**Hand-over note: electrolyser stack for bench hydrogen generators**

I visited a builder of small hydrogen generators for laboratories. They need a PEM electrolyser stack: purified water and direct current in, hydrogen out. Pumps, dryer, controls and fuse are theirs. They will take 1,000 stacks a year.

**Output and supply**
- At least 4.5 L/min of hydrogen, measured at 25 °C.
- Their supply gives a constant 40 A, within 5%, and at most 48 V.
- Their controller stops the current at 3 bar.

**Water**
- 1 L/min, entering at 5 to 65 °C, at 2 µS/cm or purer. The stack must not foul it.
- With a new stack it may leave at most 8 K warmer. The cabinet has no fan to spare.

**Fit**
- The bay is 130 mm wide, 160 mm high and 150 mm deep. This includes whatever closes the ports in transit, but not the customer's tubes and cables.
- The stack stands on a flat shelf. Tubes and cables are reached from the front and top.
- Tubes are 8 mm outside. Cables are 10 mm² with M6 ring lugs.
- One person lifts it in: 5 kg at most.

**Use**
- The cabinet is damp. The outer frame and its fasteners must be isolated from the cells.
- A hand may push a cable connection sideways with 100 N.
- Service swaps the whole stack. Tubes must come off without tools, and the stack must travel wet and closed.

**Cost and maker**
- Works cost: €900 at most.
- The maker is a sheet-metal and rubber shop. Its largest press gives 63 tonnes, and assembly is by hand at one bench.

# The design

**What 40 amps and 48 volts leave open**

1. **Seventeen cells in series.** Charge fixes the yield: 40 A makes 304 mL/min of hydrogen in each cell at 25 °C. At 38 A, less 5% that I allow for gas crossing the membrane, 274 mL/min remain. Sixteen cells give 4.4 L/min and miss; seventeen give 4.7. At 2.0 V a cell the stack takes 34 V, which leaves 14 V for ageing. If the whole 5% were hydrogen, the oxygen would hold 0.05 / (0.5 + 0.05) = 9% of it, and 4% can ignite. Hydrogen in the oxygen must therefore be measured at 38 A and 3 bar with water entering at 65 °C, where the membrane leaks most, and a membrane that lets it come near 4% must give way to a tighter one, which may cost some voltage. While the controller holds the current off at 3 bar, hydrogen still crosses and no new oxygen thins it, so the instructions packed with each stack have the oxygen side swept with air through every stop. The leakage, measured at 3 bar with the current off too, must set the flow of air.

2. **46 cm² a cell.** A 68 mm square window runs at 40 / 46 = 0.87 A/cm². The 130 mm bay would allow about 80 mm, or 64 cm², but that buys 38% more catalyst-coated area, the dearest material here. The cost aim decides for 68.

3. **The feed water does the cooling.** Heat is 17 × (2.0 − 1.48) V × 40 A = 354 W. In 1 L/min that is 5 K, so fins and a separate cooling circuit are unnecessary.

**Getting water across a flat plate**

4. **Flat plates and expanded mesh.** The usual choice is a plate with flow channels. With 1 mm channels on both faces it must be about 3 mm thick, which adds about 0.6 kg a stack, net of the meshes and gasket thickness saved. Milling at even 5 minutes a plate costs 80 minutes a stack. Coining the window at titanium's least yield, 275 MPa, takes about 130 tonnes against 63. I therefore use 1 mm flat titanium plates. A bought mesh pack, 1.45 mm thick, carries the fluid, and a 0.4 mm sintered felt spreads the current on the membrane.

5. **Plates of titanium grade 2, platinised on the anode side.** Titanium survives the anode but grows an insulating oxide. One micrometre of platinum on the anode windows keeps contact: 68² × 0.001 × 17 = 79 mm³, or 1.7 g a stack at 21.45 g/cm³. A mask keeps it off the rest. The model doesn't call for this coat yet; the bipolar plates and the positive plate need it.

**Sealing 34 faces without robbing the cells of clamp**

6. **Hard layers set the gap.** Mesh and felt make 1.85 mm. The silicone gasket has a bead 2.25 mm high when free, so it is squeezed 0.4 mm, or 18%. Its flat frame is 1.65 mm thick and stays 0.2 mm clear. A flat gasket squeezed as far would press at about 1 MPa over 6,300 mm² and take 6 kN of the clamp. Beads and pads take an estimated 1.4 kN, still to be tested.

7. **Gaskets do the routing.** Three 6 mm manifolds run through every cell. Where one must feed a window, three grooves cross the gasket on its plate side. Where it must not, a plain pad shuts it off. Anode gaskets open to water inlet and outlet at opposite corners, cathode gaskets to hydrogen only.

8. **One notch keys bipolar plates, gaskets and membranes.** It sits 23 mm above centre on the right edge, so if turned or flipped they will not pass the stacking jig's bar. Hand assembly needs this. The mesh packs have no notch and are laid by eye, fine side to the felt.

**Keeping the clamp when the cells settle**

9. **Eight M8 bolts, each with three disc springs in series.** At 1,260 N each they give 10 kN. Less the beads, that is 1.9 MPa on the mesh. A bare bolt stretches only about 0.02 mm at this load, so 0.3 mm of settling would take the clamp off the meshes. The discs have 1.2 mm of travel and lose about a fifth. At 3 bar about 1.1 MPa is left: (7.9 − 1.4 − 1.6) kN / 4,570 mm².

10. **End plates of stainless 304, 7.8 mm thick.** Bending across the middle is (3 × 1,260 × 46 − 5,040 × 17) / (95 × 7.8² / 6) = 92 MPa, against a yield of about 205. Four corner bolts would raise it to about 122 MPa and leave 92 mm between bolts, where the beads would lose squeeze. Plates of 12 mm would add 0.9 kg and break the mass limit. Aluminium would be lighter, but I do not want it damp against stainless fittings.

**Keeping 48 volts off the frame, and the end plate out of the water**

11. **Insulators and sleeves.** Silicone sheets, 2 mm at the front and 1.5 mm at the rear, part the terminal plates from the end plates and overhang them by 0.5 mm, except at the tabs. PTFE sleeves with a 0.8 mm wall cover the bolts and align the cells.

12. **The front insulator also lines the ports.** Its collars enter the tapped bores and meet the fittings' tips, so water does not wash the threads.

13. **Tabs from the terminal plates.** Each is 20 × 1.5 mm with a 6.4 mm hole. A 100 N push, 13 mm above the root, gives 1,300 / 7.5 = 173 MPa against 275.

14. **Push-in elbows.** They release 8 mm tube by hand, and blanking plugs close them in transit. They turn the tubes upward within 23 mm of the front face.

**Making**
- End plates: laser blank from 8 mm stock, then mill and counterbore, and tap the front one. This asks for round corners and sound webs.
- Terminal plates: laser cut, one thickness, no bends.
- Bipolar plates, 16,000 a year: blanked and pierced in one compound die. About 750 mm of cut edge needs some 27 tonnes.
- Gaskets, 17,000 of each, and front insulator: compression moulded in silicone, without undercuts.
- Rear insulator and inspection sticker: steel-rule die.
- Sleeves: extruded tube, sawn to length.
- Bought: membranes, platinised felts, mesh packs (platinised for the anodes), fasteners, disc springs, plugs, and elbows rated at 10 bar and 80 °C for pure water.

**Assembly**
1. Put the bolts through their discs and the rear end plate, and stand it on the bolt heads.
2. Add sleeves, rear insulator and negative plate.
3. Lay each cell from cathode to anode, with a bipolar plate between cells. Draw the sleeves up 4 mm for the last cell, because the loose gaskets stand 13.6 mm higher in all than when squeezed.
4. Fit elbows, front insulator and positive plate to the front end plate, and lower them together.
5. Close the stack in a bench press, then fit washers, spring washers and flange nuts on PTFE paste.
6. Tighten crosswise until each set of discs stands 3.45 mm high.
7. Test insulation, leaks, voltage and flow; plug the ports wet; apply the sticker; pack the stack with its instructions.

**Check against the brief**
- Hydrogen, 4.5 L/min: to be measured. I calculate 5.2 at 40 A and 4.7 at the low end, but the 5% loss is only my allowance; above 8% the stack misses and needs a tighter membrane.
- Supply: met, 34 V at 2.0 V a cell; the 48 V limit allows 2.8.
- Water warming, 8 K: met at 2.0 V a cell, with 5 K. It reaches 8 K at about 38 V and 42 A, so a new stack is still to be tested with water at 5 °C, where cells take more voltage.
- 3 bar: to be tested. Tolerances spread the bead squeeze over roughly 10 to 25%, and the low end is the weak spot.
- 1 L/min through the cells: to be tested. Squeezed rubber narrows the grooves; I estimate a loss of 3 kPa.
- 65 °C at the inlet: met when new, with 70 °C at the outlet. An aged stack at 48 V and 42 A would give off (48 − 17 × 1.48) V × 42 A = 959 W and warm the water by 14 K, to 79 °C. The elbows are rated for 80, so they can stay, but with 1 K to spare they are still to be tested at that heat and 3 bar.
- Water purity: materials chosen for it; to be tested.
- Bay: met, 118 wide (120 with the inlet's plug swung right out), 143.5 high with plugs and 135.4 deep.
- Shelf: met; the stack stands on the end plates' lower edges.
- Mass, 5 kg: met, about 4.2 dry and 4.4 full of water.
- Isolation: met when dry, 2.0 and 1.5 mm at the end plates and 0.8 mm of PTFE at the bolts; tested on every stack. Open when damp: a drop can bridge the bare 1.5 mm behind the rear tab or under the terminal plates. The insulators need tongues behind the tabs, and the stack an insulating mat.
- Damp: to be tested. The bolts and disc springs are zinc-coated steel against stainless plates, so their coating is the weak spot. If it fails, both must be stainless, and the spring load worked out anew.
- 100 N on a tab: met at the lug hole, at 0.63 of yield; missed on the barrel of an upright lug, since 21 mm above the root the push gives 280 MPa. The terminal plates must be thicker, or the lugs braced.
- Lugs, tubes and access: met. The inlet elbow must be swivelled aside, since the hydrogen elbow stands above it; the hydrogen and outlet elbows must be too, to reach the lugs behind them from the front.
- Tool-free tubes and wet transport: met.
- Press and hand assembly: met at 27 tonnes. The price is the bench press needed to start the nuts.
- €900: not costed; this must be done before release. Flat blanked plates, masked platinum and the small window serve it.
- 1,000 a year: met in the choice of tooling; only the bipolar plate needs a hard blanking die. Whether one bench can keep up, with 135 cell layers to lay in each stack, is still to be timed.

The model below has a membrane whose hydrogen leakage I have not measured. The air for the sweep must come from the builder's generator, and the builder has yet to agree to that. I will release the model only when the builder has agreed and the oxygen has proved safe, with the current on and off.

design.py (build123d, millimetres) builds the pieces and their assembly, and ends with product, the parts list, where each made piece names the folder of its shop programs. Its other words: bodies: what moves as one, the first standing still; joins: how the copies of a body hold; joints: a tree, each at 0 in the pose drawn; stops: copies that meet at the end of a range; order: each copy with the way it comes from, and how far; show: about six seconds of the product at work; part_of: the larger machine; yearly: how many are made in a year; spec: the ratings, loads, sizes and flows of such a product; tools: tool points with their payload.

FILE: design.py
"""PEM water electrolyser stack: 17 cells of 46 cm2, 34 V, 40 A, 5 litres of hydrogen a minute."""
from math import atan2, copysign, degrees

from build123d import *


# End plates
END, END_R, END_CHAMFER = 118, 14, 0.5
END_STOCK, END_T = 8, 7.8  # the inner face is milled flat
BOLT_PITCH = 46
BOLT_HOLE, BOLT_LAND = 8.5, 1  # a land at the outer face centres the plate on the bolts and stops the sleeves
SLEEVE_HOLE, ENTRY_HOLE = 10.5, 11.5  # in layers that the sleeves locate; in pieces that the sleeves run into
PORT_X, PORT_Y = BOLT_PITCH / 2, 44
PORT_D, PORT_PITCH = 9.73, 0.907  # G1/8 to ISO 228
CORNERS = [(i * BOLT_PITCH, j * BOLT_PITCH) for i, j in ((1, 1), (-1, 1), (-1, -1), (1, -1))]
SIDES = [(i * BOLT_PITCH, j * BOLT_PITCH) for i, j in ((0, 1), (-1, 0), (0, -1), (1, 0))]
BOLTS = CORNERS + SIDES
INLET, OUTLET, HYDROGEN = PORTS = [(i * PORT_X, j * PORT_Y) for i, j in ((-1, -1), (1, 1), (-1, 1))]

# Terminal plates and their insulators
TERMINAL, TERMINAL_R, TERMINAL_T = 115, 13, 1.5
TAB_X, TAB_W, TAB_TOP, TAB_R, TAB_ROOT_R = 26.5, 20, 75.5, 3, 1
LUG_HOLE, LUG_Y = 6.4, 70.5  # takes an M6 stud and a ring lug
INSULATOR, INSULATOR_R = 116, 13.5  # they overhang the live plates
FRONT_INSULATOR_T, REAR_INSULATOR_T = 2, 1.5
PORT_BEAD_D, PORT_BEAD_H = 11, 0.5  # inside and height of the beads round the ports: 20% squeeze
LINER_D, LINER_H = 8.6, 2.4  # collars that line the ports up to the studs' tips
NIPPLE_D, NIPPLE_H = 8, 1  # they locate the positive plate by its ports

# Cells
CELLS = 17  # each gives 304 mL/min at 40 A and 25 C
BIPOLAR, BIPOLAR_R, BIPOLAR_T = 111, 13, 1
GASKET, GASKET_R = 109, 12
MANIFOLD = 6
KEY_X, KEY_Y, KEY_W, KEY_R = 51.5, 23, 6, 1  # a notch keys each of the cells' layers to the bar of the stacking jig
MEMBRANE_T, FELT_T = 0.2, 0.4
WINDOW, WINDOW_R, MESH = 68, 2, 67.6
COARSE_T, MEDIUM_T, FINE_T = 0.8, 0.4, 0.25  # the three expanded meshes of a pack
DIAMOND_W, DIAMOND_H, STRAND, STRANDS = 5, 10, 0.8, 20  # of the coarse mesh
HALF_CELL = COARSE_T + MEDIUM_T + FINE_T + FELT_T  # pack and felt carry the clamp load and set this gap
CELL = BIPOLAR_T + 2 * HALF_CELL + MEMBRANE_T
GASKET_T = HALF_CELL - 0.2  # the flat frame stays clear of the plate
BEAD_LAND, BEAD_W, BEAD_R, BEAD_TOP = 1.2, 1.5, 0.4, HALF_CELL + 0.4  # drawn free: 18% squeeze
PAD_L = 3  # short, so that the squeezed rubber spreads along the passage and leaves the grooves open
PAD_Y = WINDOW / 2 + BEAD_LAND + PAD_L / 2
GROOVES, GROOVE_W, GROOVE_PITCH, GROOVE_FLOOR = 3, 1.2, 2.2, 0.8

# Tie bolts: the nuts are tightened crosswise, on PTFE paste, until the disc springs under each head stand 3.45 high (about 2 N m).
# That is 10 kN in all and 1.9 MPa on the active area, of which 1.1 is left at 3 bar once the cells have settled by 0.3.
# Laid up loose, the stack is 14.2 longer: the sleeves are drawn up 4 for the last cell, and a bench press closes it to start the nuts.
BOLT_D, BOLT_THREAD, BOLT_L, BOLT_AF, BOLT_HEAD, BOLT_TIP = 8, 1.25, 130, 13, 5.3, 0.6
WASHER_ID, WASHER_OD, WASHER_T = 8.4, 16, 1.6
SPRING_ID, SPRING_OD, SPRING_T, SPRING_SPLIT = 8.8, 14.8, 2, 0.5
NUT_H, NUT_MOUTH, FLANGE_D, FLANGE_T, FLANGE_RISE = 8, 8.75, 17.9, 1.2, 1.1
DISCS, DISC_ID, DISC_OD, DISC_T, DISC_H = 3, 8.2, 20, 1, 1.15  # in series under each head
SLEEVE_D, SLEEVE_WALL, SLEEVE_L = 10, 0.8, 102  # between the lands, with 0.4 of play; too soft to take the clamp off the cells

# Push-in elbows for 8 mm tube; heights count from the stud's axis
STUD_AF, STUD_HEX = 13, 4
STUD_L = 6
ELBOW_OUT, KNEE_D, BARREL_D, MOUTH_D = 15, 12.5, 14.5, 13.4
KNEE_TOP, BARREL_FROM, BARREL_TO, MOUTH = 6, 7, 15.5, 18.5
RING_D, RING_TOP = 12.8, 20.5
COLLAR_L, COLLAR_W, COLLAR_T, COLLAR_TRAVEL = 15.5, 12, 1.6, 1
PLUG_BARREL, PLUG_STEM_D, PLUG_HEAD_D, PLUG_HEAD_T, PLUG_L, PLUG_EDGE = 19, 3.8, 8.5, 3.2, 35.5, 0.6
TUBE, PLAY, ORIFICE, KNEE_BORE, TUBE_STOP = 8, 0.1, 5.6, 6, 5
SPIGOT_D, SPIGOT_L, RING_FROM, COLLET_D, LIP_D, LIP_H = 8, 4, 16, 10, 11, 1.5
SEAL_AT, SEAL_CORD, SEAL_GROOVE_D, SEAL_GROOVE_W = 11, 1.5, 10.4, 2
# Each elbow swivels until it meets a nut: degrees, the part that touches, the nut
SWIVEL = {1: [(-62, "collar", 7), (62, "body", 3)], 2: [(-52, "collar", 1), (51.5, "body", 5)], 3: [(-51.5, "body", 5), (52, "collar", 2)]}
PLUG_PULL, FITTING_TRAVEL = 20, 30

STICKER_D, STICKER_T = 15, 0.1

# Ratings: the front tab is positive
AMPS, CELL_VOLTS, THERMONEUTRAL_VOLTS, BAR = 40, 2, 1.48, 3
SUPPLY_VOLTS = 48  # the most that the constant-current supply may give

# Depths behind the front face
FIRST_CELL = END_T + FRONT_INSULATOR_T + TERMINAL_T
LAST_PLATE = FIRST_CELL + CELLS * CELL - BIPOLAR_T
REAR = LAST_PLATE + TERMINAL_T + REAR_INSULATOR_T
LENGTH = REAR + END_T
HEADS = LENGTH + DISCS * DISC_H

UP = (Align.CENTER, Align.CENTER, Align.MIN)
DOWN = (Align.CENTER, Align.CENTER, Align.MAX)


def layer_sketch(side, radius, bolt_hole=SLEEVE_HOLE):
    """A rounded square with the bolt holes."""
    with BuildSketch() as layer:
        RectangleRounded(side, side, radius)
        with Locations(BOLTS):
            Circle(bolt_hole / 2, mode=Mode.SUBTRACT)
    return layer.sketch


def make_cell_layer(side, radius, thickness):
    """With the manifolds and the notch; the notches of a stack line up to one groove."""
    with BuildPart() as layer:
        with BuildSketch() as outline:
            add(layer_sketch(side, radius))
            with Locations(PORTS):
                Circle(MANIFOLD / 2, mode=Mode.SUBTRACT)
            with Locations((KEY_X, KEY_Y)):
                Rectangle(side, KEY_W, align=(Align.MIN, Align.CENTER), mode=Mode.SUBTRACT)
            fillet(outline.vertices().filter_by_position(Axis.Y, KEY_Y - KEY_W, KEY_Y + KEY_W), KEY_R)
        extrude(amount=thickness)
    return layer.part


def make_rear_end_plate():
    """It stands on its inner face."""
    with BuildPart() as plate:
        extrude(layer_sketch(END, END_R, BOLT_HOLE), amount=END_T)
        with Locations(BOLTS):
            Cylinder(ENTRY_HOLE / 2, END_T - BOLT_LAND, align=UP, mode=Mode.SUBTRACT)
        inner, *_, outer = plate.faces().sort_by(Axis.Z)
        chamfer(inner.edges() + outer.outer_wire().edges(), END_CHAMFER)
    return plate.part


def make_front_end_plate():
    """Its ports are named by laser marks, as are the poles on the tabs."""
    with BuildPart() as plate:
        add(make_rear_end_plate())
        with Locations(PORTS):
            Hole(PORT_D / 2)
    return plate.part


def make_front_insulator():
    """Its beads seal the ports on the end plate; its collars keep the water off the tapped bores."""
    with BuildPart() as insulator:
        extrude(layer_sketch(INSULATOR, INSULATOR_R, ENTRY_HOLE), amount=FRONT_INSULATOR_T)
        with BuildSketch(Plane.XY.offset(FRONT_INSULATOR_T)), Locations(PORTS):
            Circle(PORT_BEAD_D / 2 + BEAD_W)
            Circle(PORT_BEAD_D / 2, mode=Mode.SUBTRACT)
        extrude(amount=PORT_BEAD_H)
        with Locations(PORTS):
            Cylinder(LINER_D / 2, FRONT_INSULATOR_T + LINER_H, align=UP)
            Cylinder(NIPPLE_D / 2, NIPPLE_H, align=DOWN)
            Hole(MANIFOLD / 2)
    return insulator.part


def make_rear_insulator():
    with BuildPart() as insulator:
        extrude(layer_sketch(INSULATOR, INSULATOR_R), amount=REAR_INSULATOR_T)
    return insulator.part


def make_terminal_plate(tab_x, bolt_hole):
    with BuildPart() as plate:
        with BuildSketch() as outline:
            add(layer_sketch(TERMINAL, TERMINAL_R, bolt_hole))
            with Locations((tab_x, (TERMINAL / 2 + TAB_TOP) / 2)):
                Rectangle(TAB_W, TAB_TOP - TERMINAL / 2)
            fillet(outline.vertices().group_by(Axis.Y)[-1], TAB_R)
            fillet(outline.vertices().group_by(Axis.Y)[-3].filter_by_position(Axis.X, tab_x - TAB_W / 2, tab_x + TAB_W / 2), TAB_ROOT_R)
            with Locations((tab_x, LUG_Y)):
                Circle(LUG_HOLE / 2, mode=Mode.SUBTRACT)
        extrude(amount=TERMINAL_T)
    return plate.part


def make_positive_plate():
    with BuildPart() as plate:
        add(make_terminal_plate(-TAB_X, ENTRY_HOLE))
        with Locations(PORTS):
            Hole(NIPPLE_D / 2)
    return plate.part


def make_negative_plate():
    """It closes the three manifolds."""
    return make_terminal_plate(TAB_X, SLEEVE_HOLE)  # its tab stands on the other side


def make_bipolar_plate():
    return make_cell_layer(BIPOLAR, BIPOLAR_R, BIPOLAR_T)


def sealed_room(margin):
    """The window and its passages to the three manifolds, grown by a margin."""
    with BuildSketch() as room:
        RectangleRounded(WINDOW + 2 * margin, WINDOW + 2 * margin, WINDOW_R + margin)
        for x, y in PORTS:
            SlotCenterPoint((x, y / 2), (x, y), MANIFOLD + 2 * margin)
    return room.sketch


def make_gasket(fed):
    """Flat toward the membrane. Its bead and three pads face the plate, and lie back to back with the opposite gasket's.
    A plain pad shuts its manifold off from the window; the pads of those that feed it are grooved."""
    with BuildPart() as gasket:
        add(make_cell_layer(GASKET, GASKET_R, GASKET_T))
        with BuildSketch(Plane.XY.offset(GASKET_T)):
            add(sealed_room(BEAD_LAND + BEAD_W))
            add(sealed_room(BEAD_LAND), mode=Mode.SUBTRACT)
        extrude(amount=BEAD_TOP - GASKET_T)
        fillet(gasket.edges().group_by(Axis.Z)[-1], BEAD_R)
        with BuildSketch(), Locations([(x, copysign(PAD_Y, y)) for x, y in PORTS]):
            Rectangle(MANIFOLD + 2 * BEAD_LAND + BEAD_W, PAD_L)
        extrude(amount=BEAD_TOP)
        with BuildSketch(Plane.XY.offset(GROOVE_FLOOR)), Locations([(x, y / 2) for x, y in fed]):
            with GridLocations(GROOVE_PITCH, 0, GROOVES, 1):
                Rectangle(GROOVE_W, PORT_Y)
        extrude(amount=BEAD_TOP, mode=Mode.SUBTRACT)
        with BuildSketch():
            RectangleRounded(WINDOW, WINDOW, WINDOW_R)
            with Locations(PORTS):
                Circle(MANIFOLD / 2)
        extrude(amount=BEAD_TOP, mode=Mode.SUBTRACT)
    return gasket.part


def make_anode_gasket():
    return make_gasket([INLET, OUTLET])


def make_cathode_gasket():
    """It is fitted face down, so it is a mirror image."""
    return mirror(make_gasket([HYDROGEN]), Plane.YZ)


def make_mesh_pack():
    """Three expanded meshes welded into one, the finest on the felt. Water and gas pass over and under the tilted strands."""
    slant = degrees(atan2(DIAMOND_W, DIAMOND_H))
    with BuildPart() as pack:
        with BuildSketch():  # the fine and medium meshes, 60% open; drawn as one sheet
            RectangleRounded(MESH, MESH, WINDOW_R)
        extrude(amount=FINE_T + MEDIUM_T)
        for level, turn in enumerate((slant, -slant)):
            with BuildSketch(Plane.XY.offset(FINE_T + MEDIUM_T + level * COARSE_T / 2)):  # strands drawn straight
                with GridLocations(DIAMOND_W, 0, STRANDS, 1):
                    Rectangle(STRAND, 2 * MESH, rotation=turn)
                RectangleRounded(MESH, MESH, WINDOW_R, mode=Mode.INTERSECT)
            extrude(amount=COARSE_T / 2)
    return pack.part


def make_felt():
    with BuildPart() as felt:  # sintered fibre, 60% open to water and gas; drawn solid
        with BuildSketch():
            RectangleRounded(MESH, MESH, WINDOW_R)
        extrude(amount=FELT_T)
    return felt.part


def make_membrane():
    """Its supplier cuts it to this outline."""
    return make_cell_layer(GASKET, GASKET_R, MEMBRANE_T)  # catalyst covers the window on both faces; drawn as one film


def make_sleeve():
    with BuildPart() as sleeve:
        Cylinder(SLEEVE_D / 2, SLEEVE_L, align=UP)
        Hole(SLEEVE_D / 2 - SLEEVE_WALL)
    return sleeve.part


def make_sticker():
    with BuildPart() as sticker:
        Cylinder(STICKER_D / 2, STICKER_T, align=UP)
    return sticker.part


def make_hexagon(flats, height):
    """A hexagon with its top corners turned off at 30 degrees."""
    with BuildPart() as hexagon:
        with BuildSketch():
            RegularPolygon(flats / 2, 6, major_radius=False)
        extrude(amount=height)
        Cone(0.475 * flats + 3 ** 0.5 * height, 0.475 * flats, height, align=UP, mode=Mode.INTERSECT)
    return hexagon.part


def make_bolt():
    with BuildPart() as bolt:
        add(make_hexagon(BOLT_AF, BOLT_HEAD))
        Cylinder(BOLT_D / 2, BOLT_L, align=DOWN)
        chamfer(bolt.edges().sort_by(Axis.Z)[0], BOLT_TIP)
    return bolt.part


def make_washer():
    with BuildPart() as washer:
        Cylinder(WASHER_OD / 2, WASHER_T, align=UP)
        Hole(WASHER_ID / 2)
    return washer.part


def make_spring_washer():
    """Pressed flat; it stands 4 high when free."""
    with BuildPart() as washer:
        Cylinder(SPRING_OD / 2, SPRING_T, align=UP)
        Hole(SPRING_ID / 2)
        with Locations(Location((SPRING_OD / 2, 0, SPRING_T / 2), (30, 0, 0))):
            Box(SPRING_OD / 2, SPRING_SPLIT, 4 * SPRING_T, mode=Mode.SUBTRACT)
    return washer.part


def make_disc_spring():
    """Under 1260 N; it stands 1.55 high when free."""
    with BuildPart() as disc:
        with BuildSketch(Plane.XZ):
            Polygon((DISC_OD / 2, 0), (DISC_OD / 2, DISC_T), (DISC_ID / 2, DISC_H), (DISC_ID / 2, DISC_H - DISC_T), align=None)
        revolve(axis=Axis.Z)
    return disc.part


def make_nut():
    with BuildPart() as nut:
        add(make_hexagon(BOLT_AF, NUT_H))
        Cylinder(FLANGE_D / 2, FLANGE_T, align=UP)
        with Locations((0, 0, FLANGE_T)):
            Cone(FLANGE_D / 2, BOLT_AF / 2, FLANGE_RISE, align=UP)
        with Locations((0, 0, NUT_H)):
            CounterSinkHole(BOLT_D / 2, NUT_MOUTH / 2, counter_sink_angle=90)
    return nut.part


def on_barrel(height):
    """A place on the elbow's upright axis."""
    return Location((0, height, ELBOW_OUT), (-90, 0, 0))


def make_elbow_stud():
    """G1/8. Its tip presses on the insulator's collar."""
    with BuildPart() as stud:  # it is sold with a seal under the hexagon and one on the spigot; neither is drawn
        add(make_hexagon(STUD_AF, STUD_HEX), rotation=(0, 0, 30))
        Cylinder(SPIGOT_D / 2, STUD_HEX + SPIGOT_L, align=UP)
        Cylinder(PORT_D / 2, STUD_L, align=DOWN)
        chamfer(stud.edges().sort_by(Axis.Z)[0], PORT_PITCH / 2)
        Hole(ORIFICE / 2)
    return stud.part


def make_elbow_body():
    with BuildPart() as body:
        with BuildSketch(Plane.XY.offset(ELBOW_OUT)):
            Polygon((0, 0), (KNEE_D / 2, 0), (KNEE_D / 2, KNEE_TOP), (BARREL_D / 2, BARREL_FROM),
                    (BARREL_D / 2, BARREL_TO), (MOUTH_D / 2, MOUTH), (0, MOUTH), align=None)
        revolve(axis=Axis((0, 0, ELBOW_OUT), (0, 1, 0)))
        with Locations((0, 0, ELBOW_OUT)):
            Cylinder(KNEE_D / 2, ELBOW_OUT - STUD_HEX, align=DOWN)
            Sphere(KNEE_D / 2, rotation=(0, 90, 0))
            Cylinder(ORIFICE / 2, ELBOW_OUT, align=DOWN, mode=Mode.SUBTRACT)
        with Locations((0, 0, STUD_HEX)):
            Cylinder((SPIGOT_D + PLAY) / 2, SPIGOT_L + PLAY, align=UP, mode=Mode.SUBTRACT)
        for d, start, length in ((KNEE_BORE, -KNEE_BORE / 2, MOUTH), (TUBE + PLAY, TUBE_STOP, MOUTH),
                                 (SEAL_GROOVE_D, SEAL_AT - SEAL_GROOVE_W / 2, SEAL_GROOVE_W),
                                 (LIP_D + PLAY, RING_FROM - LIP_H - COLLAR_TRAVEL - PLAY, MOUTH)):
            with Locations(on_barrel(start)):
                Cylinder(d / 2, length, align=UP, mode=Mode.SUBTRACT)
    return body.part


def make_elbow_ring():
    with BuildPart() as ring:
        with Locations(on_barrel(MOUTH)):
            Cylinder(RING_D / 2, RING_TOP - MOUTH, align=UP)
            Cylinder((LIP_D + PLAY) / 2, MOUTH - RING_FROM, align=DOWN)
            Hole((COLLET_D + PLAY) / 2)
    return ring.part


def make_elbow_collar():
    """The release button and its collet, whose lip catches under the ring."""
    with BuildPart() as collar:
        with BuildSketch(on_barrel(RING_TOP + COLLAR_TRAVEL)):
            Ellipse(COLLAR_L / 2, COLLAR_W / 2)
        extrude(amount=COLLAR_T)
        with Locations(on_barrel(RING_FROM)):
            Cylinder(COLLET_D / 2, RING_TOP + COLLAR_TRAVEL - RING_FROM, align=UP)
            Cylinder(LIP_D / 2, LIP_H, align=DOWN)
            Hole((TUBE + PLAY) / 2)
    return collar.part


def make_elbow_seal():
    with BuildPart() as seal:
        with Locations(on_barrel(SEAL_AT)):
            Torus(SEAL_GROOVE_D / 2 - SEAL_CORD / 2, SEAL_CORD / 2)
    return seal.part


def make_plug():
    """Its barrel has the size of 8 mm tube."""
    with BuildPart() as plug:
        Cylinder(TUBE / 2, PLUG_BARREL, align=UP)
        chamfer(plug.edges().filter_by(GeomType.CIRCLE), PLUG_EDGE)
        Cylinder(PLUG_STEM_D / 2, PLUG_L, align=UP)
        with Locations((0, 0, PLUG_L)):
            Cylinder(PLUG_HEAD_D / 2, PLUG_HEAD_T, align=DOWN)
        fillet(plug.edges().filter_by(GeomType.CIRCLE).sort_by(SortBy.RADIUS)[-2:], PLUG_EDGE)
    return plug.part


def forward(depth, at=(0, 0), turn=0):
    """A piece that stands on this depth and rises toward the front."""
    return Location((at[0], depth, END / 2 + at[1]), (90, 0, turn))


def backward(depth, at=(0, 0)):
    """A piece that stands on this depth and rises toward the rear."""
    return forward(depth, at) * Rot(0, 180, 0)


def disc_stack(at):
    """Cones turned each way in turn; the first stands on the rear plate with its rim."""
    return [forward(LENGTH + (i + 1) * DISC_H, at) if i % 2 else backward(LENGTH + i * DISC_H, at) for i in range(DISCS)]


MEMBRANES = [FIRST_CELL + HALF_CELL + i * CELL for i in range(CELLS)]

if __name__ == "__main__":
    bipolar, anode, cathode, membrane = make_bipolar_plate(), make_anode_gasket(), make_cathode_gasket(), make_membrane()
    felt, pack, disc = make_felt(), make_mesh_pack(), make_disc_spring()
    sleeve, bolt, washer, spring, nut = make_sleeve(), make_bolt(), make_washer(), make_spring_washer(), make_nut()
    stud, body, ring, collar = make_elbow_stud(), make_elbow_body(), make_elbow_ring(), make_elbow_collar()
    seal, plug = make_elbow_seal(), make_plug()
    assembly = Compound(children=[
        forward(END_T) * make_front_end_plate(),  # Front end plate-1
        backward(REAR) * make_rear_end_plate(),  # Rear end plate-1
        forward(END_T + FRONT_INSULATOR_T) * make_front_insulator(),  # Front insulator-1
        forward(REAR) * make_rear_insulator(),  # Rear insulator-1
        forward(FIRST_CELL) * make_positive_plate(),  # Positive terminal plate-1
        forward(LAST_PLATE + TERMINAL_T) * make_negative_plate(),  # Negative terminal plate-1
        *[forward(FIRST_CELL + i * CELL) * bipolar for i in range(1, CELLS)],  # Bipolar plate
        *[forward(y) * anode for y in MEMBRANES],  # Anode gasket
        *[backward(y + MEMBRANE_T) * cathode for y in MEMBRANES],  # Cathode gasket
        *[forward(y + MEMBRANE_T) * membrane for y in MEMBRANES],  # Membrane
        *[place * felt for y in MEMBRANES for place in (forward(y), backward(y + MEMBRANE_T))],  # Porous layer
        *[forward(y - FELT_T) * pack for y in MEMBRANES],  # Anode mesh pack
        *[backward(y + MEMBRANE_T + FELT_T) * pack for y in MEMBRANES],  # Cathode mesh pack
        *[forward(LENGTH - BOLT_LAND, at) * sleeve for at in BOLTS],  # Bolt sleeve
        *[backward(HEADS, at) * bolt for at in BOLTS],  # Tie bolt
        *[place * disc for at in BOLTS for place in disc_stack(at)],  # Disc spring
        *[forward(0, at) * washer for at in BOLTS],  # Washer
        *[forward(-WASHER_T, at) * spring for at in BOLTS],  # Spring washer
        *[forward(-WASHER_T - SPRING_T, at, 30 * (at in SIDES)) * nut for at in BOLTS],  # Flange nut
        *[forward(0, at) * stud for at in PORTS],  # Elbow stud
        *[forward(0, at) * body for at in PORTS],  # Elbow body
        *[forward(0, at) * ring for at in PORTS],  # Elbow ring
        *[forward(0, at) * collar for at in PORTS],  # Elbow collar
        *[forward(0, at) * seal for at in PORTS],  # Elbow O-ring
        *[forward(0, at) * on_barrel(TUBE_STOP) * plug for at in PORTS],  # Blanking plug
        forward(0) * make_sticker(),  # Sticker-1
    ])


def copies(name, count=len(BOLTS)):
    return [f"{name}-{i + 1}" for i in range(count)]


def mouth(port, height):
    """A point on the upright axis of this port's elbow."""
    return [port[0], -ELBOW_OUT, END / 2 + port[1] + height]


def stacked(*names):
    """Steps that lay these copies one by one over the tie bolts."""
    return [{"put": [name], "from": FRONT, "travel": BOLT_L} for name in names]


def cell_steps(n):
    """Cell n, from its cathode to its anode."""
    return stacked(f"Cathode gasket-{n}", f"Cathode mesh pack-{n}", f"Porous layer-{2 * n}", f"Membrane-{n}",
                   f"Anode gasket-{n}", f"Porous layer-{2 * n - 1}", f"Anode mesh pack-{n}", *[f"Bipolar plate-{n - 1}"] * (n > 1))


def elbow_joints(n, name):
    port = PORTS[n - 1]
    return [{"name": f"{name} swivel", "type": "hinge", "on": "stack", "moves": f"{name} elbow", "at": mouth(port, 0),
             "axis": FRONT, "range": [at for at, _, _ in SWIVEL[n]],
             "holds_by": [f"Elbow body-{n}", f"Elbow stud-{n}"]},  # by the friction of the seal between them
            {"name": f"{name} release", "type": "slide", "on": f"{name} elbow", "moves": f"{name} collar", "at": mouth(port, MOUTH),
             "axis": [0, 0, -1], "range": [0, COLLAR_TRAVEL], "holds_by": "hand"},  # the collet springs the collar back
            {"name": f"{name} unplug", "type": "slide", "on": f"{name} elbow", "moves": f"{name} plug", "at": mouth(port, MOUTH),
             "axis": TOP, "range": [0, PLUG_PULL], "comes_out": True, "after": {f"{name} release": COLLAR_TRAVEL},
             "holds_by": [f"Elbow O-ring-{n}", f"Blanking plug-{n}"]}]  # the collet's teeth hold it against pressure


def all_ports(**moves):
    return {f"{name} {joint}": value for name in LINES.values() for joint, value in moves.items()}


FRONT, BACK, TOP = [0, -1, 0], [0, 1, 0], [0, 0, 1]
LINES = {1: "inlet", 2: "outlet", 3: "hydrogen"}
ELBOW = "push-in elbow G1/8, 8 mm tube, swivelling, 10 bar, 80 C, for pure water"  # the stack runs at up to 75 C, too hot for a stock air fitting
PACK = "expanded titanium mesh, diamonds 5 x 10, 2.5 x 5 and 1 x 2, spot-welded, rolled to 1.45, cut to size and deburred"
TITANIUM = {"material": "titanium grade 2", "finish": "titanium"}
STAINLESS = {"material": "stainless steel 304", "finish": "stainless steel"}
SILICONE = {"material": "silicone", "finish": "#8a94a6 rubber"}

product = {
    "name": "PEM electrolyser stack, 5,000 mL/min",
    "yearly": 1000,
    "pieces": {
        "Front end plate": {"folder": "front_end_plate", **STAINLESS,
                            "threads": [{"male": False, "d": PORT_D, "pitch": PORT_PITCH, "from": [*at, 0], "to": [*at, END_T]} for at in PORTS]},
        "Rear end plate": {"folder": "rear_end_plate", **STAINLESS},
        "Front insulator": {"folder": "front_insulator", **SILICONE},
        "Rear insulator": {"folder": "rear_insulator", **SILICONE},
        "Positive terminal plate": {"folder": "positive_plate", **TITANIUM},
        "Negative terminal plate": {"folder": "negative_plate", **TITANIUM},
        "Bipolar plate": {"folder": "bipolar_plate", **TITANIUM},
        "Anode gasket": {"folder": "anode_gasket", **SILICONE},
        "Cathode gasket": {"folder": "cathode_gasket", **SILICONE},
        "Bolt sleeve": {"folder": "bolt_sleeve", "material": "PTFE", "finish": "white plastic"},
        "Sticker": {"folder": "sticker", "material": "polyester film", "finish": "#b4bcc0 plastic"},
        "Membrane": {"bought": "catalyst-coated PFSA membrane, 46 cm2, iridium oxide and platinum", "material": "PFSA", "finish": "#8a94a6 plastic", "grams": 4.5},
        "Porous layer": {"bought": "sintered titanium fibre transport layer, 0.4 mm, platinised", "material": "titanium", "finish": "titanium", "grams": 3.5},
        "Anode mesh pack": {"bought": f"{PACK}, platinised 0.2 um", **TITANIUM, "grams": 9},
        "Cathode mesh pack": {"bought": f"{PACK}, pickled", **TITANIUM, "grams": 9},
        "Tie bolt": {"bought": "ISO4017 M8x130", "finish": "zinc steel"},
        "Disc spring": {"bought": "disc spring DIN 2093, 20 x 8.2 x 1, 1290 N, zinc flake", "material": "spring steel 51CrV4", "finish": "zinc steel", "grams": 2},
        "Washer": {"bought": "ISO7089 M8", "finish": "stainless steel"},
        "Spring washer": {"bought": "spring lock washer M8, DIN 127 B, 8.1 x 14.8 x 2", "material": "stainless steel", "finish": "stainless steel", "grams": 1.6},
        "Flange nut": {"bought": "flange nut M8, smooth, A2 stainless, DIN 6923", "material": "stainless steel", "finish": "stainless steel", "grams": 7.9,
                       "threads": [{"male": False, "d": BOLT_D, "pitch": BOLT_THREAD, "from": [0, 0, 0], "to": [0, 0, NUT_H]}]},
        "Elbow stud": {"bought": ELBOW, "material": "stainless steel 316", "finish": "stainless steel", "grams": 8,
                       "threads": [{"male": True, "d": PORT_D, "pitch": PORT_PITCH, "from": [0, 0, 0], "to": [0, 0, -STUD_L]}]},
        "Elbow body": {"bought": ELBOW, "material": "PP", "finish": "#eeebe0 plastic", "grams": 4},
        "Elbow ring": {"bought": ELBOW, "material": "stainless steel 316", "finish": "stainless steel", "grams": 1},
        "Elbow collar": {"bought": ELBOW, "material": "acetal (POM)", "finish": "#eeebe0 plastic", "grams": 0.4},
        "Elbow O-ring": {"bought": ELBOW, "material": "rubber EPDM", "finish": "black rubber", "grams": 0.1},
        "Blanking plug": {"bought": "blanking plug for 8 mm push-in fittings", "material": "PP", "finish": "black plastic", "grams": 1.2},
    },
    "bodies": {
        "stack": [],
        **{f"{name} elbow": [f"Elbow body-{n}", f"Elbow ring-{n}", f"Elbow O-ring-{n}"] for n, name in LINES.items()},
        **{f"{name} collar": [f"Elbow collar-{n}"] for n, name in LINES.items()},
        **{f"{name} plug": [f"Blanking plug-{n}"] for n, name in LINES.items()},
    },
    "joins": [
        ["Sticker-1", "Front end plate-1", "glue"],
        *[[f"Elbow ring-{n}", f"Elbow body-{n}", "press"] for n in LINES],  # barbed into the bought elbow; drawn plain
    ],
    "joints": [joint for n, name in LINES.items() for joint in elbow_joints(n, name)],
    "stops": [
        *[{"joint": f"{name} swivel", "at": at, "between": [f"Elbow {part}-{n}", f"Flange nut-{nut}"]}
          for n, name in LINES.items() for at, part, nut in SWIVEL[n]],
        *[{"joint": f"{name} release", "at": at, "between": [f"Elbow collar-{n}", f"Elbow ring-{n}"]}
          for n, name in LINES.items() for at in (0, COLLAR_TRAVEL)],
        *[{"joint": f"{name} unplug", "at": 0, "between": [f"Blanking plug-{n}", f"Elbow body-{n}"]} for n, name in LINES.items()],
    ],
    "order": [
        {"put": ["Rear end plate-1"]},
        *[{"put": copies("Disc spring", DISCS * len(BOLTS))[i::DISCS], "from": BACK, "travel": FITTING_TRAVEL} for i in range(DISCS)],
        {"put": copies("Tie bolt"), "from": BACK, "travel": BOLT_L},
        {"put": copies("Bolt sleeve"), "from": FRONT, "travel": BOLT_L},  # from here on the stack stands upright on its bolt heads
        *stacked("Rear insulator-1", "Negative terminal plate-1"),
        *[step for n in range(CELLS, 0, -1) for step in cell_steps(n)],
        {"group": "front", "steps": [  # the insulator ties the positive plate to the end plate, which the bolts centre
            {"put": ["Front end plate-1"]},
            *[{"put": [f"Elbow {part}-{n}" for part in ("stud", "body", "ring", "collar", "O-ring")], "from": FRONT, "travel": FITTING_TRAVEL} for n in LINES],
            *[{"put": [name], "from": BACK, "travel": FITTING_TRAVEL} for name in ("Front insulator-1", "Positive terminal plate-1")]]},
        *stacked("@front"),
        *[{"put": copies(name), "from": FRONT, "travel": FITTING_TRAVEL} for name in ("Washer", "Spring washer", "Flange nut")],
        {"put": copies("Blanking plug", count=len(PORTS)), "from": TOP, "travel": PLUG_PULL},
        *stacked("Sticker-1"),
    ],
    "show": [
        {"move": all_ports(swivel=40), "seconds": 1},
        {"move": all_ports(swivel=-40), "seconds": 1.5},
        {"move": all_ports(swivel=0), "seconds": 1},
        {"move": all_ports(release=COLLAR_TRAVEL), "seconds": 0.5},
        {"move": all_ports(unplug=PLUG_PULL), "seconds": 1.5},
        {"move": all_ports(release=0), "seconds": 0.5},
    ],
    "part_of": "hydrogen generator",
    "spec": {
        "volts": CELLS * CELL_VOLTS, "amps": AMPS, "hz": 0, "watts": CELLS * CELL_VOLTS * AMPS,
        "supply": f"constant current, {AMPS} A, {SUPPLY_VOLTS} V at most",
        "watts_lost": round(CELLS * (CELL_VOLTS - THERMONEUTRAL_VOLTS) * AMPS), "cooling": "water", "ip": 0,
        "size": [END, round(ELBOW_OUT + BARREL_D / 2 + HEADS + BOLT_HEAD), None],
        "mates": [["Positive terminal plate-1", "lug M6"], ["Negative terminal plate-1", "lug M6"], ["Front end plate-1", "G1/8"],
                  *[[f"Elbow collar-{n}", "push-in 8", mouth(PORTS[n - 1], RING_TOP + COLLAR_TRAVEL + COLLAR_T), TOP] for n in LINES]],
        "swap": {"pull": TOP, "grip": "Front end plate-1", "live": False, "tools": True},
        "loads": [{"in": "Front end plate-1", "bar": BAR},  # the pressure is in the cells, and bears on both end plates
                  {"on": "Positive terminal plate-1", "newtons": 100, "way": BACK, "at": [-TAB_X, END_T + FRONT_INSULATOR_T, END / 2 + LUG_Y]}],  # a hand on the tab
        "flows": [  # the ports' points lie in the elbows' knees, under the transit plugs
            {"of": "water", "bar": BAR, "in": mouth(INLET, 0), "out": mouth(OUTLET, 0)},
            {"of": "hydrogen", "bar": BAR, "out": mouth(HYDROGEN, 0), "in": [0, LAST_PLATE - COARSE_T / 2, END / 2]},  # the last cathode
        ],
    },
}
